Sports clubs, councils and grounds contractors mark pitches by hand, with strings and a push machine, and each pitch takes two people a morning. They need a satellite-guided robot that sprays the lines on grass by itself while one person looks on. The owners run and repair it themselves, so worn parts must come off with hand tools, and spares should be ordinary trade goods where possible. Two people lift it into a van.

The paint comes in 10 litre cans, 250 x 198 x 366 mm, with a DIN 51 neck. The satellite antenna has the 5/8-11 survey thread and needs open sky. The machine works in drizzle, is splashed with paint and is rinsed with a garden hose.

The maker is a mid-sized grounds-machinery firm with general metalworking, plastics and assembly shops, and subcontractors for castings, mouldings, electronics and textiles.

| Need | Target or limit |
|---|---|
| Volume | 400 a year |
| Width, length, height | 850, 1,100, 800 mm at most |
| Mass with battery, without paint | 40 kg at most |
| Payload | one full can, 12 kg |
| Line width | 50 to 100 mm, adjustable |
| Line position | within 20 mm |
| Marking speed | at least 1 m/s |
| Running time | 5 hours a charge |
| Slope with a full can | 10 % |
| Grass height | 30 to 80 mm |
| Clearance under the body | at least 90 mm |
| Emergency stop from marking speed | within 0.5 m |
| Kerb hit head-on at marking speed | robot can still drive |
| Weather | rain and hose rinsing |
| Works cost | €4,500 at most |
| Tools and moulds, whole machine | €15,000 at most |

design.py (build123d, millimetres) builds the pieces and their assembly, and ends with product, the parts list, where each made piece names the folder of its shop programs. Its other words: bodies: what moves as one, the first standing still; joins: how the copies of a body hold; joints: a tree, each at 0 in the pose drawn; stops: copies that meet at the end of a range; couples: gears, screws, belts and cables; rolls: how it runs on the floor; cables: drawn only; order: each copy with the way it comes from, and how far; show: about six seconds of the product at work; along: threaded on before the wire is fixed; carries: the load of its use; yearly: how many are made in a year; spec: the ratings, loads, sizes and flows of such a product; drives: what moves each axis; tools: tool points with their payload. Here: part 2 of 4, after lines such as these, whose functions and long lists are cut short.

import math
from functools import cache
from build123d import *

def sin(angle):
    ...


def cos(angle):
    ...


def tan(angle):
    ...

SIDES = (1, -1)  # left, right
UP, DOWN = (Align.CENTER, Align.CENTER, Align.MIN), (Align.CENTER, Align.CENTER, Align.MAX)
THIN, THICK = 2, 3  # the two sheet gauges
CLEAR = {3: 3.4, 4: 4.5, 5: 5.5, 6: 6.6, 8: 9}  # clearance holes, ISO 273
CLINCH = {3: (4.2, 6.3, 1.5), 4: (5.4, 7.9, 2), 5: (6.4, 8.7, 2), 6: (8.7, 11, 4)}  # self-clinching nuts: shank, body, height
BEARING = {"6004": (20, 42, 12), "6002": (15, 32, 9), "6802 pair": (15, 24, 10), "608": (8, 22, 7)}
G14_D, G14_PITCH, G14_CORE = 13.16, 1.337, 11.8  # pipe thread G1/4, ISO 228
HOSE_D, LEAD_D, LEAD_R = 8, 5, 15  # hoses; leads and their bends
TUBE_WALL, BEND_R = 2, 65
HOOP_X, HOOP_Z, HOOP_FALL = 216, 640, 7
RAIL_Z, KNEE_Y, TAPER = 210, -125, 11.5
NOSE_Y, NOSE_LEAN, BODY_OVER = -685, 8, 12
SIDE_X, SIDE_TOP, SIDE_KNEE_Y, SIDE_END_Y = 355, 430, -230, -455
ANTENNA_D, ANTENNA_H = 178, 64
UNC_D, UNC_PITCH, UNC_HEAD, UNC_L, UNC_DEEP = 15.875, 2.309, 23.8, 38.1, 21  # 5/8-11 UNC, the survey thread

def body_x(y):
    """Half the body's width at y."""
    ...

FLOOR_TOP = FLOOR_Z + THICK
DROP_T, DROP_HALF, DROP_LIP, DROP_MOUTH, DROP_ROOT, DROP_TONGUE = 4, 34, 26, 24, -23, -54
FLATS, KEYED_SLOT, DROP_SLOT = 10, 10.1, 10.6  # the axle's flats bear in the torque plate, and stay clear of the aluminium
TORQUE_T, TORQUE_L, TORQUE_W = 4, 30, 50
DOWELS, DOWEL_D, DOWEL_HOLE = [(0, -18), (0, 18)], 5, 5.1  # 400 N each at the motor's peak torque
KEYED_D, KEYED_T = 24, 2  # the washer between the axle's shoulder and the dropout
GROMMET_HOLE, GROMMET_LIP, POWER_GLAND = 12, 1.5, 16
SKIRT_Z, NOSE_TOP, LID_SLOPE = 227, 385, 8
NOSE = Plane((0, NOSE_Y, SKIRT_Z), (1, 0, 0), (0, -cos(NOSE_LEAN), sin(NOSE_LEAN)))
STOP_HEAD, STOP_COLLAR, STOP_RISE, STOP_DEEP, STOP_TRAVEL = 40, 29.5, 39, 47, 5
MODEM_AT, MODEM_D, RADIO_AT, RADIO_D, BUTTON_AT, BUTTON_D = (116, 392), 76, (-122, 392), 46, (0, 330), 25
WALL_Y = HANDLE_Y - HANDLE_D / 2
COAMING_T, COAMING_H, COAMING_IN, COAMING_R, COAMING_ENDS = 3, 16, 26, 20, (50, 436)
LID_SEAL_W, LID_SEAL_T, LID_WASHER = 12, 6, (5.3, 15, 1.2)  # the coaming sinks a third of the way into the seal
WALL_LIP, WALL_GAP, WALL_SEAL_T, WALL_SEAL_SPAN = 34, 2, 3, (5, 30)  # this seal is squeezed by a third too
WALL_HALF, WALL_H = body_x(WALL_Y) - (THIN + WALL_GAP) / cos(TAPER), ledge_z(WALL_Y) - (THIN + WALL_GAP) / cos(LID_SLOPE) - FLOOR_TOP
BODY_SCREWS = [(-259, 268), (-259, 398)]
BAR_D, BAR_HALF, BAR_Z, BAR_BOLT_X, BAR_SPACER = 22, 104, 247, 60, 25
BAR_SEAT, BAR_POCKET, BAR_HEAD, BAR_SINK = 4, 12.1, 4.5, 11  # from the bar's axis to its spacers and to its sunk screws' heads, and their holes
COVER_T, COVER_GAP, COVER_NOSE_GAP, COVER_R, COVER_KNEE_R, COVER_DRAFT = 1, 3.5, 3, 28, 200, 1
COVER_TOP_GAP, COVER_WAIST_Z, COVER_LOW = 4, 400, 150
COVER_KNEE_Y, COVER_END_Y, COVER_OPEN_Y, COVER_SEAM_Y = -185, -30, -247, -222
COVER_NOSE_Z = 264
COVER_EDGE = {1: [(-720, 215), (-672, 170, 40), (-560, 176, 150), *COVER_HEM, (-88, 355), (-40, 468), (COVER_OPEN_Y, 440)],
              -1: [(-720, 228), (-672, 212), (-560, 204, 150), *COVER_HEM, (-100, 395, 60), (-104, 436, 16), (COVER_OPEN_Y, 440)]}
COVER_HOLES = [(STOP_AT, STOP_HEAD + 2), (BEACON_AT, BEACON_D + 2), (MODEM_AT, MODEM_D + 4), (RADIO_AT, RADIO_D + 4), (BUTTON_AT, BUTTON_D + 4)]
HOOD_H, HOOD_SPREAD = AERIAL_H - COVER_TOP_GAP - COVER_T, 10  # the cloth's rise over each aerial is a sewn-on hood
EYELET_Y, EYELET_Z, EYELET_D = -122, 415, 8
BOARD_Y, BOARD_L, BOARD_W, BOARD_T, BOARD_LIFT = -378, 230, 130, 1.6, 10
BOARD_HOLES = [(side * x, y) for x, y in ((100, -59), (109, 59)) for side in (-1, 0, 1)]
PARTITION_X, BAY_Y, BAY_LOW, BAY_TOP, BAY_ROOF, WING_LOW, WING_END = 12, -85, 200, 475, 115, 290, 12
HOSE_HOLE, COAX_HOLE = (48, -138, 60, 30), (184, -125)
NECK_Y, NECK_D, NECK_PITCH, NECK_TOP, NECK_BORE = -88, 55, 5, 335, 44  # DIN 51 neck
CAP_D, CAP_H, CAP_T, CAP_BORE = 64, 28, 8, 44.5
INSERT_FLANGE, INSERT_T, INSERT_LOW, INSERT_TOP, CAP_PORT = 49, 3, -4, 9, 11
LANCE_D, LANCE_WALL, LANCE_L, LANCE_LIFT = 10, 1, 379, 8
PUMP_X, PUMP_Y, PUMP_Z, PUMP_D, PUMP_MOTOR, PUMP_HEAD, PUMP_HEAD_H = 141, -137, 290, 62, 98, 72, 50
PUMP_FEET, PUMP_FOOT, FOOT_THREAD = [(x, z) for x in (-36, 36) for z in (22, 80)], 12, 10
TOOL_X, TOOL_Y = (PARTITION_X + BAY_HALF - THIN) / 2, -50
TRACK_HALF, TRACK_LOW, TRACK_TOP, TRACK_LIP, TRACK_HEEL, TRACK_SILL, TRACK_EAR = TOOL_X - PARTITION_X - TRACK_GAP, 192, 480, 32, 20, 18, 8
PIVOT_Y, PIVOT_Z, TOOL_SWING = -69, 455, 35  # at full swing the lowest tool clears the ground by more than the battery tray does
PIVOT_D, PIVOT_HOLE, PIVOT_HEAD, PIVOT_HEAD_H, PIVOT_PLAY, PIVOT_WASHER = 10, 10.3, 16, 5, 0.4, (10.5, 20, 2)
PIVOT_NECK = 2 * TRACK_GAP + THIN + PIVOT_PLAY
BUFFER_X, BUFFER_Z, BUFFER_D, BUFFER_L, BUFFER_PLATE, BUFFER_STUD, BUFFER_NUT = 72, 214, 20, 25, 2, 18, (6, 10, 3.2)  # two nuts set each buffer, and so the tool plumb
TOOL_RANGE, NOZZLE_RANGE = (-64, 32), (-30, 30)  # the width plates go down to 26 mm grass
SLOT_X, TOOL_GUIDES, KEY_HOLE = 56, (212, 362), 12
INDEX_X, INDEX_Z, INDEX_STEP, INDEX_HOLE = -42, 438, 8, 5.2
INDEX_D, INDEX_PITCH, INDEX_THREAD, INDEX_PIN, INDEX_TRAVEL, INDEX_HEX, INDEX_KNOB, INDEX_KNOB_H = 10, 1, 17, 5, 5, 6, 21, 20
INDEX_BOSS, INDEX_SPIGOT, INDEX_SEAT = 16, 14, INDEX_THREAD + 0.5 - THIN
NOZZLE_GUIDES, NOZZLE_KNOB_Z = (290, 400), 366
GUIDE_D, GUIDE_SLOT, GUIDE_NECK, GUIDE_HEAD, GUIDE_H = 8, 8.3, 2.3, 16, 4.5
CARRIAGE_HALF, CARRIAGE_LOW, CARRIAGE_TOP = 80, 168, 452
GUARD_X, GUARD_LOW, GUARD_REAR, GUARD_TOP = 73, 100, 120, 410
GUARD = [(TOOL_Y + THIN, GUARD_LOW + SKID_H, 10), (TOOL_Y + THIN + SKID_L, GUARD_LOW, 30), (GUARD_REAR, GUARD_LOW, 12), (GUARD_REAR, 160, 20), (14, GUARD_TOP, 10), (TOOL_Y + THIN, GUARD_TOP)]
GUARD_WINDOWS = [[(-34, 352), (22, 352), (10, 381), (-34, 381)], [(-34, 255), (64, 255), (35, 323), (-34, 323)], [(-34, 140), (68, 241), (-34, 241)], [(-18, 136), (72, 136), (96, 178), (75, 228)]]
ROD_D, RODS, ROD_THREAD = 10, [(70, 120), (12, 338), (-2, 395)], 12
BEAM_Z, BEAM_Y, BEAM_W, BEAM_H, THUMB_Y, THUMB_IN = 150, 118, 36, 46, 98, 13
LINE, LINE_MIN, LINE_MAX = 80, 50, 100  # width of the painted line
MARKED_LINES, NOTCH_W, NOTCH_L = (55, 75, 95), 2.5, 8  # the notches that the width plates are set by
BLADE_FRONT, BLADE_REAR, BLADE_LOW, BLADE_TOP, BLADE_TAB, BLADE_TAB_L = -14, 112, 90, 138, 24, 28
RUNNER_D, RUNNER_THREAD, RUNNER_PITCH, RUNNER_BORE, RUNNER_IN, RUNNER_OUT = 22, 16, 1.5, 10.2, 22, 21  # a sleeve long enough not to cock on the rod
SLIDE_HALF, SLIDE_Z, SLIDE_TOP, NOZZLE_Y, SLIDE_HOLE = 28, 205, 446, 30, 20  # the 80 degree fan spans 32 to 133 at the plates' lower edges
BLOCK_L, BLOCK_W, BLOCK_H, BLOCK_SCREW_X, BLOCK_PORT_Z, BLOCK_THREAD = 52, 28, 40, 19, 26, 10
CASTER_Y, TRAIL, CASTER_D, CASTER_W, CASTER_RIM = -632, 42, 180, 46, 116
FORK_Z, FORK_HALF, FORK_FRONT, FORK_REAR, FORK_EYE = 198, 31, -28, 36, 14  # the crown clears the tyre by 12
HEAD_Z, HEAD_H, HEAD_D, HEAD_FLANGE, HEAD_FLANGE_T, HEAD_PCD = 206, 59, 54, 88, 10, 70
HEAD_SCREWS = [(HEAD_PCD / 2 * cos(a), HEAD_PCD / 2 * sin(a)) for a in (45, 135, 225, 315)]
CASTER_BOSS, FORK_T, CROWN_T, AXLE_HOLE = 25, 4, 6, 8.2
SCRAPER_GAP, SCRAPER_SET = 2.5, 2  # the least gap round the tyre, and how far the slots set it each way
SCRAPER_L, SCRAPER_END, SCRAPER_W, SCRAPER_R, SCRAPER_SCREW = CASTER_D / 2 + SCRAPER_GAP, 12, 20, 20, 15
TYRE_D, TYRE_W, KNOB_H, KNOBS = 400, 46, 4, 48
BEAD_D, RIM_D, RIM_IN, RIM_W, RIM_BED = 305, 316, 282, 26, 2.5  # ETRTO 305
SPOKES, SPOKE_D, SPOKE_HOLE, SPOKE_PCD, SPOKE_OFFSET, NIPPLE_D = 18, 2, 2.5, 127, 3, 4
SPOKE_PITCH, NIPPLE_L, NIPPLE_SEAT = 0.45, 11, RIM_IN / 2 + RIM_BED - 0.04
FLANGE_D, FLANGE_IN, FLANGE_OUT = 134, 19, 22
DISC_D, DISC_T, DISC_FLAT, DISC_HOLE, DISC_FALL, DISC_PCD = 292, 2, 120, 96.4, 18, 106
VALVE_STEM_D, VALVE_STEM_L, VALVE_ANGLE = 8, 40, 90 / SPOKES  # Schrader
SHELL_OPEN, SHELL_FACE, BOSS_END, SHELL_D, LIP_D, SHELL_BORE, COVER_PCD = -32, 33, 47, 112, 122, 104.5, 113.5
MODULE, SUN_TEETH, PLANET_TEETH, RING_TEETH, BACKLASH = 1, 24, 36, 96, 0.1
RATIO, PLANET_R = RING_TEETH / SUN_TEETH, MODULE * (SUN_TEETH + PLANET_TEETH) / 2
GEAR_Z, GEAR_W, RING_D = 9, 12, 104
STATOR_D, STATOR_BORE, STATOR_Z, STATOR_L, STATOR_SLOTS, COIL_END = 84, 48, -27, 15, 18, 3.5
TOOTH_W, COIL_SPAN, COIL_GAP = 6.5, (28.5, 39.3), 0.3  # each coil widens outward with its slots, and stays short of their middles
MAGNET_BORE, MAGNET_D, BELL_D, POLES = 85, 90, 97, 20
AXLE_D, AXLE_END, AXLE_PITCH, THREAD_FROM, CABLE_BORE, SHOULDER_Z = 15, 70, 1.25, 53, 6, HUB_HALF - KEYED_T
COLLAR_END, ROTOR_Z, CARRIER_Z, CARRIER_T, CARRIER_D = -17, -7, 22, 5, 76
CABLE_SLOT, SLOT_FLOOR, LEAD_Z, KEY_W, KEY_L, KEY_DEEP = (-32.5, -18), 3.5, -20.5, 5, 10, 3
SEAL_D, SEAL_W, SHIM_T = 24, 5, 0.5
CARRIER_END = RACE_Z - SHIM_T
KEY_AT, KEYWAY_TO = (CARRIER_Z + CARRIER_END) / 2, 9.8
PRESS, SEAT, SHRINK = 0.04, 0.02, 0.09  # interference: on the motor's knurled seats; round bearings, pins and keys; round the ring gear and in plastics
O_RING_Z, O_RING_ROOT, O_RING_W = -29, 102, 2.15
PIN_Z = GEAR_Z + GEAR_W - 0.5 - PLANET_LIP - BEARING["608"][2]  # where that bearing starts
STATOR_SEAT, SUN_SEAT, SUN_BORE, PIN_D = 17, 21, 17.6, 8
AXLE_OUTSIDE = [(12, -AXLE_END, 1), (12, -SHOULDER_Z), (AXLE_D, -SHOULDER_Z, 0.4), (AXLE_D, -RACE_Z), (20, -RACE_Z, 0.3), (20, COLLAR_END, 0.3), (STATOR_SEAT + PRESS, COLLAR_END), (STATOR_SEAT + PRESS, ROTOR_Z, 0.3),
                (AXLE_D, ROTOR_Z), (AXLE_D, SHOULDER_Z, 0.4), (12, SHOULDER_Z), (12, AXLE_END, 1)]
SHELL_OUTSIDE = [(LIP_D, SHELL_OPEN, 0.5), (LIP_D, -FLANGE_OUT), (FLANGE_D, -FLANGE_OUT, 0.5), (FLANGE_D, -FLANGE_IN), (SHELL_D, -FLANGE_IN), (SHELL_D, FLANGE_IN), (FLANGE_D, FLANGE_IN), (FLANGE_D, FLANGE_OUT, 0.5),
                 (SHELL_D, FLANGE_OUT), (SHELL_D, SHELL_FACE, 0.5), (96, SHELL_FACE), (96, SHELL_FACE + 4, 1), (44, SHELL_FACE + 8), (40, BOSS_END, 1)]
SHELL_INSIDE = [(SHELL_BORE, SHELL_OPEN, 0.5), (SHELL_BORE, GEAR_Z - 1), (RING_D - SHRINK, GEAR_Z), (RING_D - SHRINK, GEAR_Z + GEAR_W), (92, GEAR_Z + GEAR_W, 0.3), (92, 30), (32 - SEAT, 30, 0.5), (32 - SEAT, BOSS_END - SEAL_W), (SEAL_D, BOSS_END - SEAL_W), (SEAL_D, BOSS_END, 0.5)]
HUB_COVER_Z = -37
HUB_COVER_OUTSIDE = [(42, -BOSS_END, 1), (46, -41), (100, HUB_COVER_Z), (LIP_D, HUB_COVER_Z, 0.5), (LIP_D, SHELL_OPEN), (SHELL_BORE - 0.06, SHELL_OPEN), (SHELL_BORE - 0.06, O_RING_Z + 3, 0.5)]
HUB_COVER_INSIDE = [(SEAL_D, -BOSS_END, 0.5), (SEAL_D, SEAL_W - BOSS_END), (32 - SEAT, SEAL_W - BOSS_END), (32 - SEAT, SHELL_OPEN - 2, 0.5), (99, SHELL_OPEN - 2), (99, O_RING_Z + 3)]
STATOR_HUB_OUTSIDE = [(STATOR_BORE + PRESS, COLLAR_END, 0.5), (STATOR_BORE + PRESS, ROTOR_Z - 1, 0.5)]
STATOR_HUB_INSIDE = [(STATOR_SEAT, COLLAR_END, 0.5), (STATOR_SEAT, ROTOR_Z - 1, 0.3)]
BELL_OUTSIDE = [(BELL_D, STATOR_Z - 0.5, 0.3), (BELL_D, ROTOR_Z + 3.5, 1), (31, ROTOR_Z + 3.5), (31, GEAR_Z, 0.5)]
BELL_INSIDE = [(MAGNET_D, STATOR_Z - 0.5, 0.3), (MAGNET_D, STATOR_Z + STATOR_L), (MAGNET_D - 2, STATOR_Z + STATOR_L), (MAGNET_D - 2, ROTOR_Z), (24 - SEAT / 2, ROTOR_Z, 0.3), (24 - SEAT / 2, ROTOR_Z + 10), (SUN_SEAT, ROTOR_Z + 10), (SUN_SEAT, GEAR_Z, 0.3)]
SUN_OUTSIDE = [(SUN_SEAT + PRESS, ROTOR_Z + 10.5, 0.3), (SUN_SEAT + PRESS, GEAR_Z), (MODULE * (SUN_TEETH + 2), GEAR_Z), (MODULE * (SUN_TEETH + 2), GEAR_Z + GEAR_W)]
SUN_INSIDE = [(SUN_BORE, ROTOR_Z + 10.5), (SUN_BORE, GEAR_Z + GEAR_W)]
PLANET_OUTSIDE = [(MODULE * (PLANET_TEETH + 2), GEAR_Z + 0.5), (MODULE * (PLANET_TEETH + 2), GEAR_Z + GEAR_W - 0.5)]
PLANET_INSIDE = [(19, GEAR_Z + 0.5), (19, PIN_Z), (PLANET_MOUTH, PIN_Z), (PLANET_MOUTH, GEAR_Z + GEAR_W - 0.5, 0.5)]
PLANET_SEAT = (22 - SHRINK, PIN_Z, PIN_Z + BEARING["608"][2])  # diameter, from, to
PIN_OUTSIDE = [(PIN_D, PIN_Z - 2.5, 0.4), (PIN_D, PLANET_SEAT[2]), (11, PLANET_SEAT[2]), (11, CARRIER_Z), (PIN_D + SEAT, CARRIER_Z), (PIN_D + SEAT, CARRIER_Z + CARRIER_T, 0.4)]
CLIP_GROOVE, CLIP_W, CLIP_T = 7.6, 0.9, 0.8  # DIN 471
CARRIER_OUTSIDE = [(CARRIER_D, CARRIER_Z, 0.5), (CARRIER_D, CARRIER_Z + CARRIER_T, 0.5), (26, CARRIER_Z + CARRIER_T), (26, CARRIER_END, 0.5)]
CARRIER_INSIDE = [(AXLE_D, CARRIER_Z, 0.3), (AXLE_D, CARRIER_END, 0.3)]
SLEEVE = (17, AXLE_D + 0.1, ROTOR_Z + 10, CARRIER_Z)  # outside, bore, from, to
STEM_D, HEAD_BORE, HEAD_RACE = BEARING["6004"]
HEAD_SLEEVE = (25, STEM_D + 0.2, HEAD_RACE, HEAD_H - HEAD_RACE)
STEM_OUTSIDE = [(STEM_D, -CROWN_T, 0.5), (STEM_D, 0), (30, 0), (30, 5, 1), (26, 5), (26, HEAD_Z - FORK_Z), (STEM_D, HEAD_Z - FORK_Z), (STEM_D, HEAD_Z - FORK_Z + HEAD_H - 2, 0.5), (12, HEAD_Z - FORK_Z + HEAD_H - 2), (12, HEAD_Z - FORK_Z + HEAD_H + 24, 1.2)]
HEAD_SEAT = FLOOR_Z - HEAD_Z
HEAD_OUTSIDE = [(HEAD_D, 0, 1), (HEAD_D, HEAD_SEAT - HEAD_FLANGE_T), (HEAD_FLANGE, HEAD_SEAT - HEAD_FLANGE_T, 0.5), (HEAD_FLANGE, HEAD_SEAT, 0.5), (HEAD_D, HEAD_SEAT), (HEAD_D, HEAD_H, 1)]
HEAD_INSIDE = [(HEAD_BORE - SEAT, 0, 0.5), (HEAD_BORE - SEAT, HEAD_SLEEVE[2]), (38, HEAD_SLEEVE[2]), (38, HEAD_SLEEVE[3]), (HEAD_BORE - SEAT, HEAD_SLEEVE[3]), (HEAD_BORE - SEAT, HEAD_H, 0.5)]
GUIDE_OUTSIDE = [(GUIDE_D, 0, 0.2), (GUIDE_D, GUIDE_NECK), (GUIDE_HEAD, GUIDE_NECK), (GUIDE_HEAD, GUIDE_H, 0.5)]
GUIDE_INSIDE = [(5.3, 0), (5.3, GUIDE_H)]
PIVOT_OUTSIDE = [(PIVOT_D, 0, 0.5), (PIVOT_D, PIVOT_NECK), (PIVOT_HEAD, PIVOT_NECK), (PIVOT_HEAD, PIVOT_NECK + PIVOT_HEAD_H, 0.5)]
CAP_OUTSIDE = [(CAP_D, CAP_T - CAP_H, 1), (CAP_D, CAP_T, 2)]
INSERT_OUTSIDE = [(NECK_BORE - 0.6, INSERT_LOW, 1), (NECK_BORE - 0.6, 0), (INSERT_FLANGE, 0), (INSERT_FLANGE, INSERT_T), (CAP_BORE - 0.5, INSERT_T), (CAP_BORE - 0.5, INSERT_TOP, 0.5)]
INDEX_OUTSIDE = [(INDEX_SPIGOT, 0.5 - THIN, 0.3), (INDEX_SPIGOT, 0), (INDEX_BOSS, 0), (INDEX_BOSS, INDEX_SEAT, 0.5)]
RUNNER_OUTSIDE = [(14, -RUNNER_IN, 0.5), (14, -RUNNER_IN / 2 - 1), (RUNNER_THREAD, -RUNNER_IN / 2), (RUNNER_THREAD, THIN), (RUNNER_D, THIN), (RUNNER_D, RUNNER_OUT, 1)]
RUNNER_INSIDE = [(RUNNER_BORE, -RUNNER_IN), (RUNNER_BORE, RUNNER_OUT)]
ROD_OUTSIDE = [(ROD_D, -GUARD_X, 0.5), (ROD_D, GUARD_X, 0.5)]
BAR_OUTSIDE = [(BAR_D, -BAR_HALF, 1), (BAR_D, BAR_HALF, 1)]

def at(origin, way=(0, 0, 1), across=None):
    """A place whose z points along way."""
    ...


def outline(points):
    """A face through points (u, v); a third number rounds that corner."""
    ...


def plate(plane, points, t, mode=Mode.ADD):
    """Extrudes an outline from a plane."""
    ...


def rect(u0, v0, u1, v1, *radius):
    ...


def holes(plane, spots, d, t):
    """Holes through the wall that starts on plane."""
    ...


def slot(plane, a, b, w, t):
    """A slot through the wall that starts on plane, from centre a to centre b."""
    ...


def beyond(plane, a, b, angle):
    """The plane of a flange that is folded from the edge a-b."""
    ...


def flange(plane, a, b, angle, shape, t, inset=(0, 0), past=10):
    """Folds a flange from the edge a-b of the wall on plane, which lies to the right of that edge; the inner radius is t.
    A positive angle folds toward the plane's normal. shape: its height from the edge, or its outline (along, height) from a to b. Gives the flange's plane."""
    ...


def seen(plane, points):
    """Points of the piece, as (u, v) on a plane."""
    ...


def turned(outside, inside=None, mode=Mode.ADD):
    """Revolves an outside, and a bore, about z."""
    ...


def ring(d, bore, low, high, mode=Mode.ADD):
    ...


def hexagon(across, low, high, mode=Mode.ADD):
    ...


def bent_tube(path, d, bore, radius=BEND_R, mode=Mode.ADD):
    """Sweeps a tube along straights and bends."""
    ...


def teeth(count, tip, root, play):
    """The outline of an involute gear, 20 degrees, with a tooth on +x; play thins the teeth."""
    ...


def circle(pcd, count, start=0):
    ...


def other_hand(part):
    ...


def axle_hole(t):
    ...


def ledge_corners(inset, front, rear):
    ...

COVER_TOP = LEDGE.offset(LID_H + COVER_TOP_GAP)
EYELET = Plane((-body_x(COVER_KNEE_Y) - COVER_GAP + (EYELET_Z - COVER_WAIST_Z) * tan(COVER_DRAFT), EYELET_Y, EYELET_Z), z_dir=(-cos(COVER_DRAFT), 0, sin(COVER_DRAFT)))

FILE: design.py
@cache
def cover_form():
    """The shape that the slip cover takes over the body."""
    hem = COVER_GAP + (COVER_WAIST_Z - COVER_LOW) * tan(COVER_DRAFT)
    left = [(body_x(min(y, COVER_KNEE_Y)) + hem, y) for y in (NOSE_Y - 50, COVER_KNEE_Y, COVER_END_Y)]
    with BuildPart() as form:
        extrude(Plane.XY.offset(COVER_LOW) * outline(left + [(-x, y) for x, y in left[::-1]]), amount=HOOP_Z - COVER_LOW, taper=COVER_DRAFT)
        split(bisect_by=COVER_TOP, keep=Keep.BOTTOM)
        split(bisect_by=NOSE.offset(COVER_NOSE_GAP), keep=Keep.BOTTOM)
        fillet([e for e in form.edges() if e.center().Z > COVER_LOW + 1 and abs(e.center().Y - COVER_KNEE_Y) < 2], COVER_KNEE_R)
        fillet([e for e in form.faces().sort_by(Axis.Z)[-1].edges() if e.center().Y < COVER_END_Y - 10], COVER_R)
    return form.part


def cover_panel(side, flap=False):
    """One of the five panels that are sewn together: a flank with its shoulder, the flap behind it, or (side 0) the strip over nose and top."""
    with BuildPart() as waste:
        for way, edge in COVER_EDGE.items():
            off = [(edge[0][0], COVER_LOW - 10), *edge, (COVER_OPEN_Y, HOOP_Z), (0, HOOP_Z), (0, COVER_LOW - 10)]
            extrude(Plane.YZ * outline(off), amount=SIDE_X, dir=(way, 0, 0))
        if side == 0:  # ends above the nose bar
            plate(Plane.XY.offset(COVER_NOSE_Z), rect(-SIDE_X, NOSE_Y - 60, SIDE_X, 0), -COVER_NOSE_Z)
        else:  # ends at the seam
            plate(Plane.XZ.offset(-COVER_SEAM_Y), rect(-SIDE_X, 0, SIDE_X, HOOP_Z), -NOSE_Y if flap else COVER_SEAM_Y)
    skin = Shell([face for face in cover_form().faces() if (face.normal_at().X > 0.1) - (face.normal_at().X < -0.1) == side])
    with BuildPart() as panel:
        add(Solid.thicken(Shell(skin.cut(waste.part).faces()), COVER_T))
        for spot, d in COVER_HOLES * (side == 0):
            holes(COVER_TOP, [spot], d, COVER_T)
        if side < 0 and flap:
            holes(EYELET, [(0, 0)], EYELET_D, COVER_T)
    return panel.part


def make_cover_top():
    return cover_panel(0)


def make_left_cover_side():
    return cover_panel(1)


def make_right_cover_side():
    return cover_panel(-1)


def make_left_cover_flap():
    return cover_panel(1, flap=True)


def make_right_cover_flap():
    return cover_panel(-1, flap=True)


def hood_outline(d, foot=0):
    """The inside of the hood over an aerial of diameter d, from its middle down to foot."""
    return [(0, HOOD_H), (d / 2, HOOD_H), (d / 2 + HOOD_SPREAD * (1 - foot / HOOD_H), foot)]


def hood(d):
    lean = math.degrees(math.atan2(HOOD_H, HOOD_SPREAD))
    with BuildPart() as cloth:
        outside = [(d / 2 + HOOD_SPREAD + COVER_T / sin(lean), 0), (d / 2 + COVER_T * tan(lean / 2), HOOD_H + COVER_T), (0, HOOD_H + COVER_T)]
        revolve(Plane.XZ * outline(hood_outline(d) + outside), Axis.Z)
    return cloth.part


def make_modem_hood():
    return hood(MODEM_D)


def make_radio_hood():
    return hood(RADIO_D)


def make_nose_bar():
    """Screwed on from the front, through its spacers and the nose, into the floor's lip."""
    with BuildPart() as bar:
        turned(BAR_OUTSIDE)
        spots = [(0, side * BAR_BOLT_X) for side in SIDES]
        holes(Plane.YZ.offset(-BAR_D / 2), spots, CLEAR[6], BAR_D)
        for depth, d, way in ((BAR_SEAT, BAR_POCKET, 1), (BAR_HEAD, BAR_SINK, -1)):
            with Locations(*[at((way * depth, y, z), (way, 0, 0)) for y, z in spots]):
                Cylinder(d / 2, BAR_D / 2, align=UP, mode=Mode.SUBTRACT)
    return bar.part


def make_power_board():
    with BuildPart() as board:
        plate(Plane.XY, rect(-BOARD_L / 2, -BOARD_W / 2, BOARD_L / 2, BOARD_W / 2), BOARD_T)
        holes(Plane.XY, BOARD_HOLES, 3.2, BOARD_T)
    return board.part


# ---- Bought: the hub motor

def lead_way():
    """The bore in the axle's inner end, and the slot that the lead comes out by."""
    ring(CABLE_BORE, 0, -AXLE_END, CABLE_SLOT[0] + CABLE_BORE / 2, Mode.SUBTRACT)
    slot(Plane.YZ.offset(-SLOT_FLOOR), (0, CABLE_SLOT[0] + CABLE_BORE / 2), (0, CABLE_SLOT[1] - CABLE_BORE / 2), CABLE_BORE, AXLE_D)


def make_hub_axle():
    """The stator's seat is knurled; the seals and all four bearings run on one diameter."""
    with BuildPart() as axle:
        turned(AXLE_OUTSIDE)
        with Locations(*[(0, side * (FLATS / 2 + 2), low) for side in SIDES for low in (-AXLE_END, SHOULDER_Z)]):
            Box(20, 4, AXLE_END - SHOULDER_Z, align=UP, mode=Mode.SUBTRACT)
        lead_way()
        slot(Plane.YZ.offset(AXLE_D / 2 - KEY_DEEP), *[(0, KEY_AT + end * KEY_L / 2) for end in (1, -1)], KEY_W, KEY_W)  # DIN 6885
    return axle.part


SPOKE_HOLES = {-1: circle(SPOKE_PCD, SPOKES), 1: circle(SPOKE_PCD, SPOKES, 180 / SPOKES)}
COVER_SCREWS, DISC_SCREWS, PLANETS = circle(COVER_PCD, 6, 10), circle(DISC_PCD, 3), circle(2 * PLANET_R, 3, 60)
COVER_THREAD, DISC_THREAD = 8, 7


def make_hub_shell():
    with BuildPart() as shell:
        turned(SHELL_OUTSIDE, SHELL_INSIDE)
        holes(Plane.XY.offset(-FLANGE_OUT), SPOKE_HOLES[-1], SPOKE_HOLE, FLANGE_OUT - FLANGE_IN)
        holes(Plane.XY.offset(FLANGE_IN), SPOKE_HOLES[1], SPOKE_HOLE, FLANGE_OUT - FLANGE_IN)
        with Locations(*[(x, y, SHELL_OPEN) for x, y in COVER_SCREWS]):
            Cylinder(2, COVER_THREAD, align=UP, mode=Mode.SUBTRACT)
            Cylinder(1.65, COVER_THREAD + 2, align=UP, mode=Mode.SUBTRACT)
        with Locations(*[(x, y, SHELL_FACE) for x, y in DISC_SCREWS]):
            Cylinder(1.5, DISC_THREAD, align=DOWN, mode=Mode.SUBTRACT)
            Cylinder(1.25, DISC_THREAD + 2, align=DOWN, mode=Mode.SUBTRACT)
    return shell.part


def make_hub_cover():
    with BuildPart() as cover:
        turned(HUB_COVER_OUTSIDE, HUB_COVER_INSIDE)
        ring(LIP_D, O_RING_ROOT, O_RING_Z - O_RING_W / 2, O_RING_Z + O_RING_W / 2, Mode.SUBTRACT)
        holes(Plane.XY.offset(HUB_COVER_Z), COVER_SCREWS, CLEAR[4], SHELL_OPEN - HUB_COVER_Z)
    return cover.part


def make_stator_hub():
    """Knurled outside."""
    with BuildPart() as hub:
        turned(STATOR_HUB_OUTSIDE, STATOR_HUB_INSIDE)
    return hub.part


def make_rotor_bell():
    with BuildPart() as bell:
        turned(BELL_OUTSIDE, BELL_INSIDE)
    return bell.part


def make_sun_gear():
    """Its knurled spigot is pressed into the bell up to the teeth."""
    with BuildPart() as sun:
        turned(SUN_OUTSIDE, SUN_INSIDE)
        ring(30, 20, GEAR_Z, GEAR_Z + GEAR_W, Mode.SUBTRACT)
        extrude(Plane.XY.offset(GEAR_Z) * teeth(SUN_TEETH, MODULE * (SUN_TEETH / 2 + 1), MODULE * (SUN_TEETH / 2 - 1.25), BACKLASH), amount=GEAR_W, dir=(0, 0, 1))
        ring(SUN_INSIDE[0][0], 0, GEAR_Z, GEAR_Z + GEAR_W, Mode.SUBTRACT)
    return sun.part


def make_planet_gear():
    with BuildPart() as planet:
        turned(PLANET_OUTSIDE, PLANET_INSIDE)
        ring(PLANET_SEAT[0], 0, *PLANET_SEAT[1:], Mode.SUBTRACT)
        extrude(Plane.XY.offset(GEAR_Z) * teeth(PLANET_TEETH, MODULE * (PLANET_TEETH / 2 + 1) - 0.02, MODULE * (PLANET_TEETH / 2 - 1.25), BACKLASH), amount=GEAR_W, dir=(0, 0, 1), mode=Mode.INTERSECT)
    return planet.part


def make_planet_pin():
    """Knurled where the carrier holds it."""
    with BuildPart() as pin:
        turned(PIN_OUTSIDE)
        ring(10, CLIP_GROOVE, PIN_Z - CLIP_W, PIN_Z, Mode.SUBTRACT)
    return pin.part


def make_carrier():
    with BuildPart() as carrier:
        turned(CARRIER_OUTSIDE, CARRIER_INSIDE)
        holes(Plane.XY.offset(CARRIER_Z), PLANETS, PIN_D, CARRIER_T)
        plate(Plane.XY.offset(CARRIER_Z), rect(0, -KEY_W / 2, KEYWAY_TO, KEY_W / 2), CARRIER_END - CARRIER_Z, Mode.SUBTRACT)  # DIN 6885
    return carrier.part


def sleeve_profile(d, bore, low, high):
    return [(d, low, 0.3), (d, high, 0.3)], [(bore, low), (bore, high)]


def sleeve(size):
    with BuildPart() as tube:
        turned(*sleeve_profile(*size))
    return tube.part


def make_rotor_sleeve():
    return sleeve(SLEEVE)


def make_wheel_disc():
    with BuildPart() as disc:
        with BuildSketch(Plane.XZ):
            inside = [(DISC_HOLE / 2, 0), (DISC_FLAT / 2, 0), (DISC_D / 2, -DISC_FALL)]
            Polygon(*inside, *[(r, z + DISC_T) for r, z in inside[::-1]], align=None)
        revolve(axis=Axis.Z)
        holes(Plane.XY, DISC_SCREWS, CLEAR[3], DISC_T)
    return disc.part


# ---- Caster

def make_fork_crown():
    with BuildPart() as crown:
        plate(Plane.XY.offset(-CROWN_T), rect(-FORK_HALF, FORK_FRONT, FORK_HALF, FORK_REAR), CROWN_T)
        holes(Plane.XY.offset(-CROWN_T), [(0, 0)], STEM_D + 0.2, CROWN_T)
    return crown.part


def make_fork_leg(tapped=True):
    # welded to the crown, since a fork this deep doesn't go on the brake
    eye = CASTER_D / 2 - FORK_Z
    with BuildPart() as leg:
        plate(Plane.YZ, [(FORK_FRONT, 0), (FORK_FRONT, -24, 20), (TRAIL - 8, eye - FORK_EYE, 12), (TRAIL + 2 * FORK_EYE, eye - FORK_EYE, 10), (FORK_REAR, -24, 20), (FORK_REAR, 0)], FORK_T)
        holes(Plane.YZ, [(TRAIL, eye)], AXLE_HOLE, FORK_T)
        if tapped:
            holes(Plane.YZ, [(TRAIL + SCRAPER_SCREW, eye)], 4, FORK_T)  # M4
    return leg.part


def make_wheel_scraper():
    """A strap that strips the mud off the caster's tread and shoulders before it reaches the fork."""
    with BuildPart() as scraper:
        for t, mode in ((THIN, Mode.ADD), (0, Mode.SUBTRACT)):
            x, y = FORK_HALF + FORK_T + t, SCRAPER_L + t
            plate(Plane.XY.offset(-SCRAPER_W / 2), [(-x, -SCRAPER_END), (x, -SCRAPER_END), (x, y, SCRAPER_R + t), (-x, y, SCRAPER_R + t)], SCRAPER_W, mode)
        for y, wide in ((0, AXLE_HOLE), (SCRAPER_SCREW, CLEAR[4])):
            slot(Plane.YZ.offset(-2 * FORK_HALF), (y - SCRAPER_SET, 0), (y + SCRAPER_SET, 0), wide, 4 * FORK_HALF)
    return scraper.part


def make_caster_stem():
    with BuildPart() as stem:
        turned(STEM_OUTSIDE)
    return stem.part


def make_caster_housing():
    with BuildPart() as housing:
        turned(HEAD_OUTSIDE, HEAD_INSIDE)
        holes(Plane.XY.offset(HEAD_SEAT - HEAD_FLANGE_T), HEAD_SCREWS, 6, HEAD_FLANGE_T)
    return housing.part


def make_stem_sleeve():
    return sleeve(HEAD_SLEEVE)


# ---- Spray tool

def guide_slot(plane, x, guides, travel, width=GUIDE_SLOT):
    """A slot whose ends stop the slide on its guide bushes."""
    spare = (width - GUIDE_D) / 2
    slot(plane, (x, guides[0] - travel[1] + spare), (x, guides[-1] - travel[0] - spare), width, THIN)


def ear(z):
    """A point of the slanted top edge of the track's lips, which lies on the bay's wall at full swing."""
    return (PIVOT_Y + ((z - PIVOT_Z) * sin(TOOL_SWING) - PIVOT_Y + BAY_Y) / cos(TOOL_SWING), z)

def make_tool_track():
    """Hangs on two pivots, and its weight lays it on the buffers; a hump or a peg swings it back and up, with the whole tool."""
    face, front = Plane.XZ.offset(-TOOL_Y), TOOL_Y - TRACK_LIP
    edge = [ear(TRACK_TOP), ear(TRACK_TOP - TRACK_EAR), (front, PIVOT_Z), (front, WING_LOW), (TOOL_Y - TRACK_HEEL, TRACK_LOW + 5)]
    with BuildPart() as track:
        plate(face, rect(-TRACK_HALF, TRACK_LOW, TRACK_HALF, TRACK_TOP), THIN)
        for side in SIDES:
            ends = [(side * TRACK_HALF, TRACK_TOP), (side * TRACK_HALF, TRACK_LOW)][::side]
            lip = flange(face, *ends, 90, seen(beyond(face, *ends, 90), [(0, y, z) for y, z in edge[::side]]), THIN, (0, 5)[::side])
            holes(lip, seen(lip, [(0, PIVOT_Y, PIVOT_Z)]), PIVOT_HOLE, THIN)
        flange(face, (TRACK_HALF, TRACK_LOW), (-TRACK_HALF, TRACK_LOW), 90, TRACK_SILL, THIN, (5, 5))  # stiffens the edge under the lower bushes
        holes(face, [(side * SLOT_X, z) for side in SIDES for z in TOOL_GUIDES], CLINCH[5][0], THIN)
        holes(face, [(INDEX_X, INDEX_Z + lift) for lift in range(TOOL_RANGE[0], TOOL_RANGE[1] + 1, INDEX_STEP)], INDEX_HOLE, THIN)
        holes(face, [(PUMP_X + x - TOOL_X, PUMP_Z + z) for x, z in PUMP_FEET if x > 0], KEY_HOLE, THIN)  # to the pump's outer screws; the slot bares the inner ones
        slot(face, (0, NOZZLE_GUIDES[0] + TOOL_RANGE[0]), (0, NOZZLE_GUIDES[1] + TOOL_RANGE[1]), 14, THIN)  # the carriage's nuts run here
    return track.part


def make_pivot_pin():
    """Goes through the track's lip from inside; its screw draws it against the bay's wall."""
    with BuildPart() as pin:
        turned(PIVOT_OUTSIDE)
        ring(5, 0, 0, PIVOT_NECK + PIVOT_HEAD_H, Mode.SUBTRACT)  # M5
    return pin.part


def make_carriage_plate():
    face = Plane.XZ.offset(-TOOL_Y - THIN)
    with BuildPart() as carriage:
        plate(face, rect(-CARRIAGE_HALF, CARRIAGE_LOW, CARRIAGE_HALF, CARRIAGE_TOP, 4), THIN)
        for z in TOOL_GUIDES:
            guide_slot(face, SLOT_X, [z], TOOL_RANGE)
            guide_slot(face, -SLOT_X, [z], TOOL_RANGE, GUIDE_D + 1)  # this side only holds the plate down
        holes(face, [(INDEX_X, INDEX_Z)], INDEX_SPIGOT + 0.2, THIN)
        holes(face, [(0, z) for z in NOZZLE_GUIDES], CLINCH[5][0], THIN)
        holes(face, [(0, NOZZLE_KNOB_Z)], CLINCH[6][0], THIN)
    return carriage.part


def make_index_boss():
    """Carries the plunger that sets the tool's height, above the guard at every setting."""
    with BuildPart() as boss:
        turned(INDEX_OUTSIDE)
        ring(INDEX_D, 0, -THIN, INDEX_SEAT, Mode.SUBTRACT)  # M10 x 1
    return boss.part


def make_guard_frame():
    with BuildPart() as guard:
        plate(Plane.YZ, GUARD, THICK)
        for window in GUARD_WINDOWS:
            plate(Plane.YZ, [(y, z, 4) for y, z in window], THICK, Mode.SUBTRACT)
        holes(Plane.YZ, RODS, CLEAR[5], THICK)
    return guard.part


def make_guard_beam():
    """The guard's rear bar; the width plates clamp in its slots."""
    top, spare = Plane.XY.offset(-THIN), (CLEAR[5] - 5) / 2
    with BuildPart() as beam:
        plate(top, rect(-GUARD_X, -BEAM_W, GUARD_X, -THIN), THIN)
        flange(top, (-GUARD_X, -THIN), (GUARD_X, -THIN), -90, BEAM_H - THIN, THIN)
        for side in SIDES:
            slot(top, (side * (LINE_MIN / 2 - THUMB_IN + spare), THUMB_Y - BEAM_Y), (side * (LINE_MAX / 2 - THUMB_IN - spare), THUMB_Y - BEAM_Y), CLEAR[5], THIN)
            for x in (side * (line / 2 - THUMB_IN) for line in MARKED_LINES):
                slot(top, (x, THUMB_Y - BEAM_Y), (x, THUMB_Y - BEAM_Y + NOTCH_L), NOTCH_W, THIN)
    return beam.part


def make_guard_rod():
    with BuildPart() as rod:
        turned(ROD_OUTSIDE)
        with Locations(*[at((0, 0, end * GUARD_X), (0, 0, end)) for end in (1, -1)]):
            Cylinder(2.5, ROD_THREAD, align=DOWN, mode=Mode.SUBTRACT)
            Cylinder(2.1, ROD_THREAD + 3, align=DOWN, mode=Mode.SUBTRACT)
    return rod.part


@cache
def make_left_width_plate():
    """Trims one edge of the spray fan."""
    top, root = BEAM_Z - 2 * THIN, BLADE_REAR - BLADE_TAB_L
    with BuildPart() as blade:
        plate(Plane.YZ, [(BLADE_FRONT + 20, BLADE_LOW, 15), (BLADE_REAR, BLADE_LOW, 10), (BLADE_REAR, top), (root, top), (root, BLADE_TOP, 2), (BLADE_FRONT, BLADE_TOP, 5), (BLADE_FRONT, BLADE_LOW + 20, 15)], THIN)
        tab = flange(Plane.YZ, (root, top), (BLADE_REAR, top), -90, BLADE_TAB - THIN, THIN)
        holes(tab, seen(tab, [(-THUMB_IN, THUMB_Y, 0)]), CLINCH[5][0], THIN)
        holes(Plane.YZ, RODS[:1], RUNNER_THREAD + 0.2, THIN)
    return blade.part


def make_right_width_plate():
    return other_hand(make_left_width_plate())


def make_width_runner():
    """Guides a width plate along the rod; a nut clamps the plate to its shoulder."""
    with BuildPart() as runner:
        turned(RUNNER_OUTSIDE, RUNNER_INSIDE)
    return runner.part


def make_nozzle_slide():
    back = TOOL_Y + THIN
    with BuildPart() as slide:
        shelf = Plane.XY.offset(SLIDE_Z)
        plate(shelf, [(-SLIDE_HALF, back), (SLIDE_HALF, back), (SLIDE_HALF, NOZZLE_Y + 20, 5), (-SLIDE_HALF, NOZZLE_Y + 20, 5)], THIN)
        flange(shelf, (SLIDE_HALF, back), (-SLIDE_HALF, back), 90, SLIDE_TOP - SLIDE_Z, THIN)
        guide_slot(Plane.XZ.offset(-back - THIN), 0, NOZZLE_GUIDES, NOZZLE_RANGE)
        holes(shelf, [(0, NOZZLE_Y)], SLIDE_HOLE, THIN)
        holes(shelf, [(side * BLOCK_SCREW_X, NOZZLE_Y) for side in SIDES], CLEAR[5], THIN)
    return slide.part


def make_guide_bush():
    with BuildPart() as bush:
        turned(GUIDE_OUTSIDE, GUIDE_INSIDE)
    return bush.part


def make_manifold():
    """Paint comes in on top; it leaves sideways through the return valve, or down through the nozzle when that valve shuts."""
    with BuildPart() as block:
        Box(BLOCK_L, BLOCK_W, BLOCK_H, align=UP)
        Cylinder(G14_CORE / 2, BLOCK_H, align=UP, mode=Mode.SUBTRACT)
        side_port = at((BLOCK_L / 2, 0, BLOCK_PORT_Z), (1, 0, 0))
        with Locations(at((0, 0, BLOCK_H)), at((0, 0, 0), (0, 0, -1)), side_port):
            Cylinder(G14_D / 2, BLOCK_THREAD, align=DOWN, mode=Mode.SUBTRACT)
        with Locations(side_port):
            Cylinder(G14_CORE / 2, BLOCK_THREAD + 4, align=DOWN, mode=Mode.SUBTRACT)
            Cylinder(3, BLOCK_L / 2, align=DOWN, mode=Mode.SUBTRACT)
        with Locations(*[(side * BLOCK_SCREW_X, 0, 0) for side in SIDES]):
            Cylinder(2.5, BLOCK_THREAD + 1, align=UP, mode=Mode.SUBTRACT)
            Cylinder(2.1, BLOCK_THREAD + 4, align=UP, mode=Mode.SUBTRACT)
    return block.part


CAP_HOLES = {"lance": ((-CAP_PORT, 0), POWER_GLAND), "return": ((CAP_PORT, 0), G14_D), "vent": ((0, CAP_PORT), 2)}


def make_can_cap():
    """A screw ring: it turns alone, so that the hoses don't wind round each other."""
    with BuildPart() as cap:
        turned(CAP_OUTSIDE)
        ring(NECK_D, 0, CAP_T - CAP_H, INSERT_T, Mode.SUBTRACT)
        ring(CAP_BORE, 0, INSERT_T, CAP_T, Mode.SUBTRACT)
    return cap.part


def make_cap_insert():
    with BuildPart() as insert:
        turned(INSERT_OUTSIDE)
        for spot, d in CAP_HOLES.values():
            holes(Plane.XY.offset(INSERT_LOW), [spot], d, INSERT_TOP - INSERT_LOW)
    return insert.part


def make_lance():
    with BuildPart() as lance:
        ring(LANCE_D, LANCE_D - 2 * LANCE_WALL, 0, LANCE_L)
    return lance.part


# ---- Bought: fasteners

BUTTON = {3: (5.7, 1.65, 2), 4: (7.6, 2.2, 2.5), 5: (9.5, 2.75, 3), 6: (10.5, 3.3, 4)}  # ISO 7380: head, height, key


def make_button_screw(d, length):
    head, high, key = BUTTON[d]
    with BuildPart() as screw:
        with BuildSketch(Plane.XZ):
            with BuildLine():
                Polyline((0.24 * head, high), (0, high), (0, -length), (0.38 * d, -length), (d / 2, 0.12 * d - length), (d / 2, 0), (head / 2, 0), (head / 2, 0.15 * high))
                RadiusArc((head / 2, 0.15 * high), (0.24 * head, high), -0.55 * head)
            make_face()
        revolve(axis=Axis.Z)
        hexagon(key, 0.35 * high, high, Mode.SUBTRACT)
    return screw.part


def make_cap_screw(d, length, head, key):
    with BuildPart() as screw:
        turned([(d, -length, 0.1 * d), (d, 0), (head, 0), (head, d, 0.08 * d)])
        hexagon(key, 0.45 * d, d, Mode.SUBTRACT)
    return screw.part


def make_hex_bolt(d, length, across, high):
    with BuildPart() as bolt:
        turned([(d, -length, 0.6), (d, 0)])
        hexagon(across, 0, high)
    return bolt.part


def make_nut(d, across, high, collar=0):
    with BuildPart() as nut:
        hexagon(across, 0, high)
        turned([(1.16 * across, 0, 0.08 * across), (1.16 * across, high, 0.08 * across)], mode=Mode.INTERSECT)
        if collar:
            turned([(0.94 * across, high), (0.94 * across, high + collar, 0.07 * across)])
        ring(d, 0, 0, high + collar, Mode.SUBTRACT)
    return nut.part


def make_washer(bore, d, t):
    with BuildPart() as washer:
        ring(d, bore, 0, t)
    return washer.part


def make_clinch_nut(d):
    shank, body, high = CLINCH[d]
    with BuildPart() as nut:
        turned([(shank, -0.9), (shank, 0), (body, 0), (body, high)], [(d, -0.9), (d, high)])
    return nut.part


def make_dowel():
    with BuildPart() as dowel:
        turned([(DOWEL_D, 0, 0.5), (DOWEL_D, DROP_T + TORQUE_T, 0.5)])
    return dowel.part


def make_eyelet():
    with BuildPart() as eyelet:
        turned([(14, -0.8, 0.4), (14, 0), (EYELET_D, 0), (EYELET_D, COVER_T), (14, COVER_T), (14, COVER_T + 1.2, 0.8)])
        ring(EYELET_D - 1, 0, -1, COVER_T + 2, Mode.SUBTRACT)
    return eyelet.part


def make_rivet(grip=2 * THIN):
    """A 4 mm blind rivet as set, with its mandrel."""
    with BuildPart() as rivet:
        turned([(4.3, -grip - 4), (5.8, -grip - 1.6), (5.8, -grip), (4, -grip), (4, 0), (8.4, 0), (8.4, 0.6), (5.4, 1.4), (2.5, 1.7)])
        ring(2.4, 0, 0.5, 2, Mode.SUBTRACT)
    return rivet.part


def make_bearing_ring(name, outer):
    bore, d, wide = BEARING[name]
    race, land, track = bore + 0.3 * (d - bore), d - 0.3 * (d - bore), bore + 0.15 * (d - bore)
    with BuildPart() as bearing:
        if outer:  # with its balls and seals
            turned([(d, 0, 0.3), (d, wide, 0.3)], [(land, 0), (land, 0.3), (race + 0.4, 0.3), (race + 0.4, wide - 0.3), (land, wide - 0.3), (land, wide)])
            ring(land, track + 0.02, wide / 3 + 0.01, 2 * wide / 3 - 0.01)
        else:
            ring(race, bore, 0, wide)
            ring(race, track, wide / 3, 2 * wide / 3, Mode.SUBTRACT)
    return bearing.part


def make_key():
    with BuildPart() as key:
        with BuildSketch(Plane.YZ.offset(AXLE_D / 2 - KEY_DEEP)):
            Rectangle(KEY_W + SEAT, KEY_L)
        extrude(amount=KEY_W)
    return key.part


def make_circlip():
    with BuildPart() as clip:
        with BuildSketch():
            with Locations((0, 0.3)):
                Circle(5)
            with Locations((0, -4.4)):
                RectangleRounded(6.6, 4.2, 0.8)
                Rectangle(1.8, 5, mode=Mode.SUBTRACT)
            Circle(CLIP_GROOVE / 2, mode=Mode.SUBTRACT)
            with Locations(*[(side * 2.1, -5.4) for side in SIDES]):
                Circle(0.6, mode=Mode.SUBTRACT)  # for the pliers
        extrude(amount=CLIP_T)
    return clip.part


def make_flange_nut():
    with BuildPart() as nut:
        hexagon(18, 0, 12)
        turned([(21, 0), (21, 12, 1.4)], mode=Mode.INTERSECT)
        turned([(26, 0), (26, 1.8), (18, 3.6)])
        ring(12, 0, 0, 12, Mode.SUBTRACT)
    return nut.part


def make_axle_washer():
    with BuildPart() as washer:
        ring(KEYED_D, 0, 0, KEYED_T)
        axle_hole(KEYED_T)
    return washer.part


def make_lead_potting():
    """Fills the lead's way through the axle: it keeps the water out and the lead off the steel."""
    with BuildPart() as steel:
        turned(AXLE_OUTSIDE)
        lead_way()
    with BuildPart() as potting:
        turned(AXLE_OUTSIDE)
        add(steel.part, mode=Mode.SUBTRACT)
        bent_tube([(0, 0, -AXLE_END - 1), (0, 0, LEAD_Z), (STATOR_BORE / 2, 0, LEAD_Z)], LEAD_D, 0, LEAD_R, Mode.SUBTRACT)
    return potting.part


def make_shaft_seal():
    """Drawn at its free size: the rim is pressed into its bore, and the axle spreads the lip."""
    rim, lip = SEAL_D + 0.2, AXLE_D - 1
    with BuildPart() as seal:
        turned([(rim, 0, 0.3), (rim, SEAL_W)], [(16.5, 0), (lip, 1.5), (lip, 2.5), (17, 3.5), (21, 1.5), (22, SEAL_W)])
    return seal.part


def make_o_ring():
    with BuildPart() as o_ring:
        Torus(O_RING_ROOT / 2 + 0.75, 0.75)
    return o_ring.part


def make_gland(d, dome, high, cable):
    with BuildPart() as gland:
        turned([(d, -8), (d, 5.5), (dome, 5.5), (dome, high - 5), (d, high)])
        hexagon(d + 3, 0, 3.5)
        ring(cable + 0.2, 0, -8, high, Mode.SUBTRACT)
    return gland.part


def make_grommet(t=THIN):
    with BuildPart() as grommet:
        with Locations((0, 0, 1), (0, 0, -t - 1)):
            Cylinder(GROMMET_HOLE / 2 + GROMMET_LIP, 2)
        fillet(grommet.edges(), 0.8)
        Cylinder(GROMMET_HOLE / 2, t, align=DOWN)
        ring(8, 0, -t - 2, 2, Mode.SUBTRACT)
        fillet(grommet.edges().filter_by(GeomType.CIRCLE).filter_by(lambda e: abs(e.radius - 4) < 0.01), 0.4)
    return grommet.part


def make_hose_grommet():
    long, wide = HOSE_HOLE[2:]
    with BuildPart() as grommet:
        for grow, low, high, mode in ((6, -THIN - 2, -THIN, Mode.ADD), (0, -THIN, 0, Mode.ADD), (6, 0, 2, Mode.ADD), (-4, -THIN - 2, 2, Mode.SUBTRACT)):
            with BuildSketch(Plane.XY.offset(low)):
                SlotCenterToCenter(long, wide + grow, rotation=90)
            extrude(amount=high - low, mode=mode)
    return grommet.part


def make_lid_seal():
    """Drawn at its free thickness, under the lid."""
    with BuildPart() as seal:
        for grow, mode in ((LID_SEAL_W / 2, Mode.ADD), (-LID_SEAL_W / 2, Mode.SUBTRACT)):
            corners = ledge_corners(COAMING_IN - grow, COAMING_ENDS[0] - grow, COAMING_ENDS[1] + grow)
            plate(Plane.XY.offset(-LID_SEAL_T), [(*corner, COAMING_R + grow) for corner in corners], LID_SEAL_T, mode)
    return seal.part


def make_wall_seal():
    """One strip up, across and down the rear wall's lips, drawn at its free thickness."""
    arches = []
    for forward in WALL_SEAL_SPAN:
        half, high = WALL_HALF - forward * tan(TAPER), WALL_H - forward * tan(LID_SLOPE)
        inside = [(half, 0), (half, high), (-half, high), (-half, 0)]
        outside = [(x + math.copysign(WALL_SEAL_T, x), z and z + WALL_SEAL_T) for x, z in inside]
        arches.append(Plane.XZ.offset(forward - WALL_Y) * outline(outside + inside[::-1]))
    with BuildPart() as seal:
        loft(arches, ruled=True)
        with Locations(*[Pos(0, 0, -FLOOR_TOP) * place for place in on_flank(BODY_SCREWS)]):
            Cylinder(CLEAR[5] / 2, 4 * THIN, align=DOWN, mode=Mode.SUBTRACT)
    return seal.part


def make_tube_plug(d):
    with BuildPart() as plug:
        turned([(d - 2 * TUBE_WALL + SHRINK, -14, 1), (d - 2 * TUBE_WALL + SHRINK, 0), (d, 0), (d, 4, 1.5)])
        ring(d - 8, 0, -14, 0, Mode.SUBTRACT)
    return plug.part


def make_bar_cap():
    with BuildPart() as cap:
        turned([(BAR_D + 5, -20, 1), (BAR_D + 5, 5, 3)])
        ring(BAR_D - 0.6, 0, -20, 0, Mode.SUBTRACT)
    return cap.part


def make_buffer():
    with BuildPart() as rubber:
        turned([(BUFFER_D, BUFFER_PLATE), (BUFFER_D, BUFFER_L, 1)])
    return rubber.part


def make_buffer_stud():
    with BuildPart() as stud:
        turned([(6, -BUFFER_STUD, 0.6), (6, 0), (BUFFER_D, 0), (BUFFER_D, BUFFER_PLATE)])
    return stud.part


def make_star_knob():
    with BuildPart() as knob:
        with BuildSketch(Plane.XY.offset(10)) as star:
            Circle(16)
            with PolarLocations(18, 7):
                Circle(4.8, mode=Mode.SUBTRACT)
            fillet(star.vertices(), 1.9)
        extrude(amount=11)
        turned([(32.2, 10), (32.2, 17), (14, 21)], mode=Mode.INTERSECT)
        turned([(6, -12, 0.6), (6, 0), (12, 0), (12, 10)])
    return knob.part


def make_index_body():
    with BuildPart() as body:
        turned([(INDEX_D, -INDEX_THREAD, 0.6), (INDEX_D, 0)])
        hexagon(13, 0, INDEX_HEX)
        ring(INDEX_PIN + 0.06, 0, -INDEX_THREAD, INDEX_HEX, Mode.SUBTRACT)
    return body.part


def make_index_pin():
    """With its knob; the spring inside the body pushes it out."""
    low = INDEX_HEX + 0.3
    with BuildPart() as pin:
        turned([(INDEX_PIN, -INDEX_THREAD - INDEX_TRAVEL, 0.4), (INDEX_PIN, low)])
        revolve(Plane.XZ * outline([(0, low), (6.5, low), (6.5, low + 8, 5), (INDEX_KNOB / 2, low + 12, 2), (INDEX_KNOB / 2, low + INDEX_KNOB_H, 5), (0, low + INDEX_KNOB_H)]), Axis.Z)
    return pin.part


def make_thumb_screw():
    with BuildPart() as screw:
        turned([(5, -8, 0.5), (5, 0), (10, 0), (10, 7.5), (20, 7.5, 0.5), (20, 11.5, 0.5)])
        holes(Plane.XY.offset(7.5), circle(20.4, 24), 1.2, 4)
    return screw.part


# ---- Bought: wheels and motor parts

def make_tyre():
    """With its inner tube."""
    bead, rim, shoulder = RIM_W / 2 - RIM_BED, RIM_D / 2, TYRE_D / 2 - 15
    half = [(BEAD_D / 2, bead), (rim, bead), (rim, RIM_W / 2 + 2), (rim + 12, TYRE_W / 2, 14), (shoulder + 5, TYRE_W / 2, 12)]
    with BuildPart() as tyre:
        revolve(Plane.XZ * outline(half + [(TYRE_D / 2 - KNOB_H, 8, 10), (TYRE_D / 2 - KNOB_H, -8, 10)] + [(r, -z, *rest) for r, z, *rest in half[::-1]]), Axis.Z)
        rows = [(TYRE_D / 2 - 4, 0, 0, 0.25)] + [(r, side * z, -side * lean, shift) for side in SIDES for r, z, lean, shift in ((TYRE_D / 2 - 6.5, 11.5, 22, 0.75), (shoulder, 20.5, 55, 0.25))]
        with Locations(*[Rot(Z=360 * (k + shift) / KNOBS) * Pos(r, 0, z) * Rot(Y=lean) for k in range(KNOBS) for r, z, lean, shift in rows]):
            Box(7.8, 11, 8.5)
    return tyre.part


def make_rim():
    bead, bed = RIM_W / 2 - RIM_BED, RIM_IN / 2 + RIM_BED
    half = [(RIM_IN / 2, 7), (RIM_IN / 2 + 5, RIM_W / 2), (RIM_D / 2, RIM_W / 2), (RIM_D / 2, bead), (BEAD_D / 2, bead), (BEAD_D / 2, bead - 2), (bed + 3, bead - 2), (bed, 7)]
    with BuildPart() as rim:
        revolve(Plane.XZ * outline(half + [(r, -z) for r, z in half[::-1]]), Axis.Z)
        with Locations(*[at((x, y, side * SPOKE_OFFSET), (x, y, 0)) for side in SIDES for x, y in circle(RIM_IN, SPOKES, 90 / SPOKES * (side + 1))]):
            Cylinder(NIPPLE_D / 2 + 0.2, 3 * RIM_BED, mode=Mode.SUBTRACT)
        with Locations(Rot(Z=VALVE_ANGLE) * at((RIM_IN / 2, 0, 0), (1, 0, 0))):
            Cylinder(VALVE_STEM_D / 2 + 0.25, 3 * RIM_BED, mode=Mode.SUBTRACT)
    return rim.part


def make_tyre_valve():
    foot = (RIM_IN - BEAD_D) / 2 + RIM_BED
    with BuildPart() as valve:
        turned([(VALVE_STEM_D, -VALVE_STEM_L, 1), (VALVE_STEM_D, foot), (11, foot), (11, 0, 1.5)])
    return valve.part


def make_spoke():
    """Drawn in the outer flange, running along x."""
    hole, bed, elbow = SPOKE_PCD / 2, NIPPLE_SEAT, FLANGE_IN - 1.7
    with BuildPart() as spoke:
        bent_tube([(hole, 0, FLANGE_OUT), (hole, 0, elbow), (bed - NIPPLE_L - 1, 0, SPOKE_OFFSET), (bed, 0, SPOKE_OFFSET)], SPOKE_D, 0, 1.7)
        with Locations((hole, 0, FLANGE_OUT)):
            Cone(1.9, 1.3, 1.1, align=UP)
    return spoke.part


def make_nipple():
    with BuildPart() as nipple:
        turned([(NIPPLE_D, -NIPPLE_L), (NIPPLE_D, 0), (6.4, 0), (4.8, 2)], [(SPOKE_D, -NIPPLE_L), (SPOKE_D, 2)])
    return nipple.part


def make_stator_core():
    """A stack of insulated 0.5 mm laminations, drawn as one block; epoxy coated under the coils."""
    with BuildPart() as core:
        with BuildSketch(Plane.XY.offset(STATOR_Z)):
            Circle(STATOR_D / 2)
            Circle(STATOR_D / 2 - 2, mode=Mode.SUBTRACT)
            with PolarLocations(STATOR_D / 2, STATOR_SLOTS, 180 / STATOR_SLOTS):
                Rectangle(6, 2.5, mode=Mode.SUBTRACT)
            with PolarLocations(34, STATOR_SLOTS):
                Rectangle(14, TOOTH_W)
        extrude(amount=STATOR_L)
        ring(56, STATOR_BORE, STATOR_Z, STATOR_Z + STATOR_L + COIL_END)
    return core.part


def make_stator_coils():
    """The three phases in star, 40 turns of 0.75 mm enamelled wire on each tooth, with the ring of the three Hall sensors."""
    with BuildPart() as coil:
        for r in COIL_SPAN:
            with BuildSketch(Plane.YZ.offset(r)):
                with Locations((0, STATOR_Z + STATOR_L / 2)):
                    RectangleRounded(2 * (r * tan(180 / STATOR_SLOTS) - COIL_GAP), STATOR_L + 2 * COIL_END, 3)
        loft(ruled=True)
        plate(Plane.YZ, rect(-TOOTH_W / 2, STATOR_Z, TOOTH_W / 2, STATOR_Z + STATOR_L), STATOR_D / 2, Mode.SUBTRACT)
    with BuildPart() as coils:
        add([Rot(Z=360 * k / STATOR_SLOTS) * coil.part for k in range(STATOR_SLOTS)])
        ring(70, 52, STATOR_Z - COIL_END - 1.2, STATOR_Z - COIL_END + 0.4)
    return coils.part


def make_magnet_ring():
    """Sintered neodymium magnets, bonded into the bell, which closes their flux."""
    with BuildPart() as magnets:
        ring(MAGNET_D - 0.04, MAGNET_BORE, STATOR_Z, STATOR_Z + STATOR_L)
        with Locations((0, 0, STATOR_Z)), PolarLocations(MAGNET_BORE / 2, POLES):
            Box(3, 1, STATOR_L, align=UP, mode=Mode.SUBTRACT)
    return magnets.part


def make_ring_gear():
    with BuildPart() as gear:
        ring(RING_D, 0, GEAR_Z, GEAR_Z + GEAR_W)
        extrude(Plane.XY.offset(GEAR_Z) * teeth(RING_TEETH, MODULE * (RING_TEETH / 2 + 1.25), MODULE * (RING_TEETH / 2 - 0.85), -BACKLASH), amount=GEAR_W, dir=(0, 0, 1), mode=Mode.SUBTRACT)
    return gear.part


def make_caster_tyre():
    with BuildPart() as tyre:
        revolve(Plane.XZ * outline([(CASTER_RIM / 2, -CASTER_W / 2, 5), (CASTER_D / 2, -CASTER_W / 2, 18), (CASTER_D / 2, CASTER_W / 2, 18), (CASTER_RIM / 2, CASTER_W / 2, 5)]), Axis.Z)
        for z in (-11, -4, 4, 11):
            ring(CASTER_D + 2, CASTER_D - 4 - abs(z) / 4, z - 1, z + 1, Mode.SUBTRACT)  # tread
    return tyre.part


def make_caster_hub():
    seat = CASTER_BOSS - BEARING["608"][2]
    with BuildPart() as hub:
        ring(CASTER_RIM, CASTER_RIM - 8, -19, 19)
        ring(CASTER_RIM - 8, 30, -2, 2)
        with PolarLocations(CASTER_RIM / 4 + 5, 5):
            Box(CASTER_RIM / 2 - 17, 9, 30)
        turned([(34, -CASTER_BOSS, 1), (34, CASTER_BOSS, 1)])
        turned([(22 - SHRINK, -CASTER_BOSS), (22 - SHRINK, -seat), (18, -seat), (18, seat), (22 - SHRINK, seat), (22 - SHRINK, CASTER_BOSS)], mode=Mode.SUBTRACT)
    return hub.part


# ---- Bought: electrics

def make_antenna():
    rim = ANTENNA_H - 25
    with BuildPart() as antenna:
        with BuildSketch(Plane.XZ):
            with BuildLine():
                Polyline((0, ANTENNA_H), (0, UNC_DEEP), (UNC_D / 2, UNC_DEEP), (UNC_D / 2, 0), (26, 0), (28, 4), (52, 8), (68, rim - 8), (ANTENNA_D / 2 - 5, rim - 5), (ANTENNA_D / 2 - 5, rim + 5))
                Spline((ANTENNA_D / 2 - 5, rim + 5), (56, ANTENNA_H - 6), (0, ANTENNA_H), tangents=((-0.6, 1), (-1, 0)))
            make_face()
        revolve(axis=Axis.Z)
        with Locations((0, -42, 8)):
            Cylinder(5.5, 14, align=DOWN)  # TNC socket
        with Locations(*[Rot(Z=a) * Pos(60, 0, rim / 2) * Rot(Y=35) for a in range(45, 360, 90)]):
            Box(2, 2, 26, mode=Mode.SUBTRACT)  # drain grooves
    return antenna.part


def make_antenna_bumper():
    rim = ANTENNA_H - 25
    with BuildPart() as bumper:
        revolve(Plane.XZ * outline([(ANTENNA_D / 2 - 5, rim - 5), (ANTENNA_D / 2, rim - 5, 3), (ANTENNA_D / 2, rim + 5, 4), (ANTENNA_D / 2 - 5, rim + 5)]), Axis.Z)
    return bumper.part


def make_stop_body():
    with BuildPart() as body:
        turned([(22, -13), (22, 0), (STOP_COLLAR, 0), (STOP_COLLAR, 19, 1)])
        ring(18.3, 0, 4, 19, Mode.SUBTRACT)
    return body.part
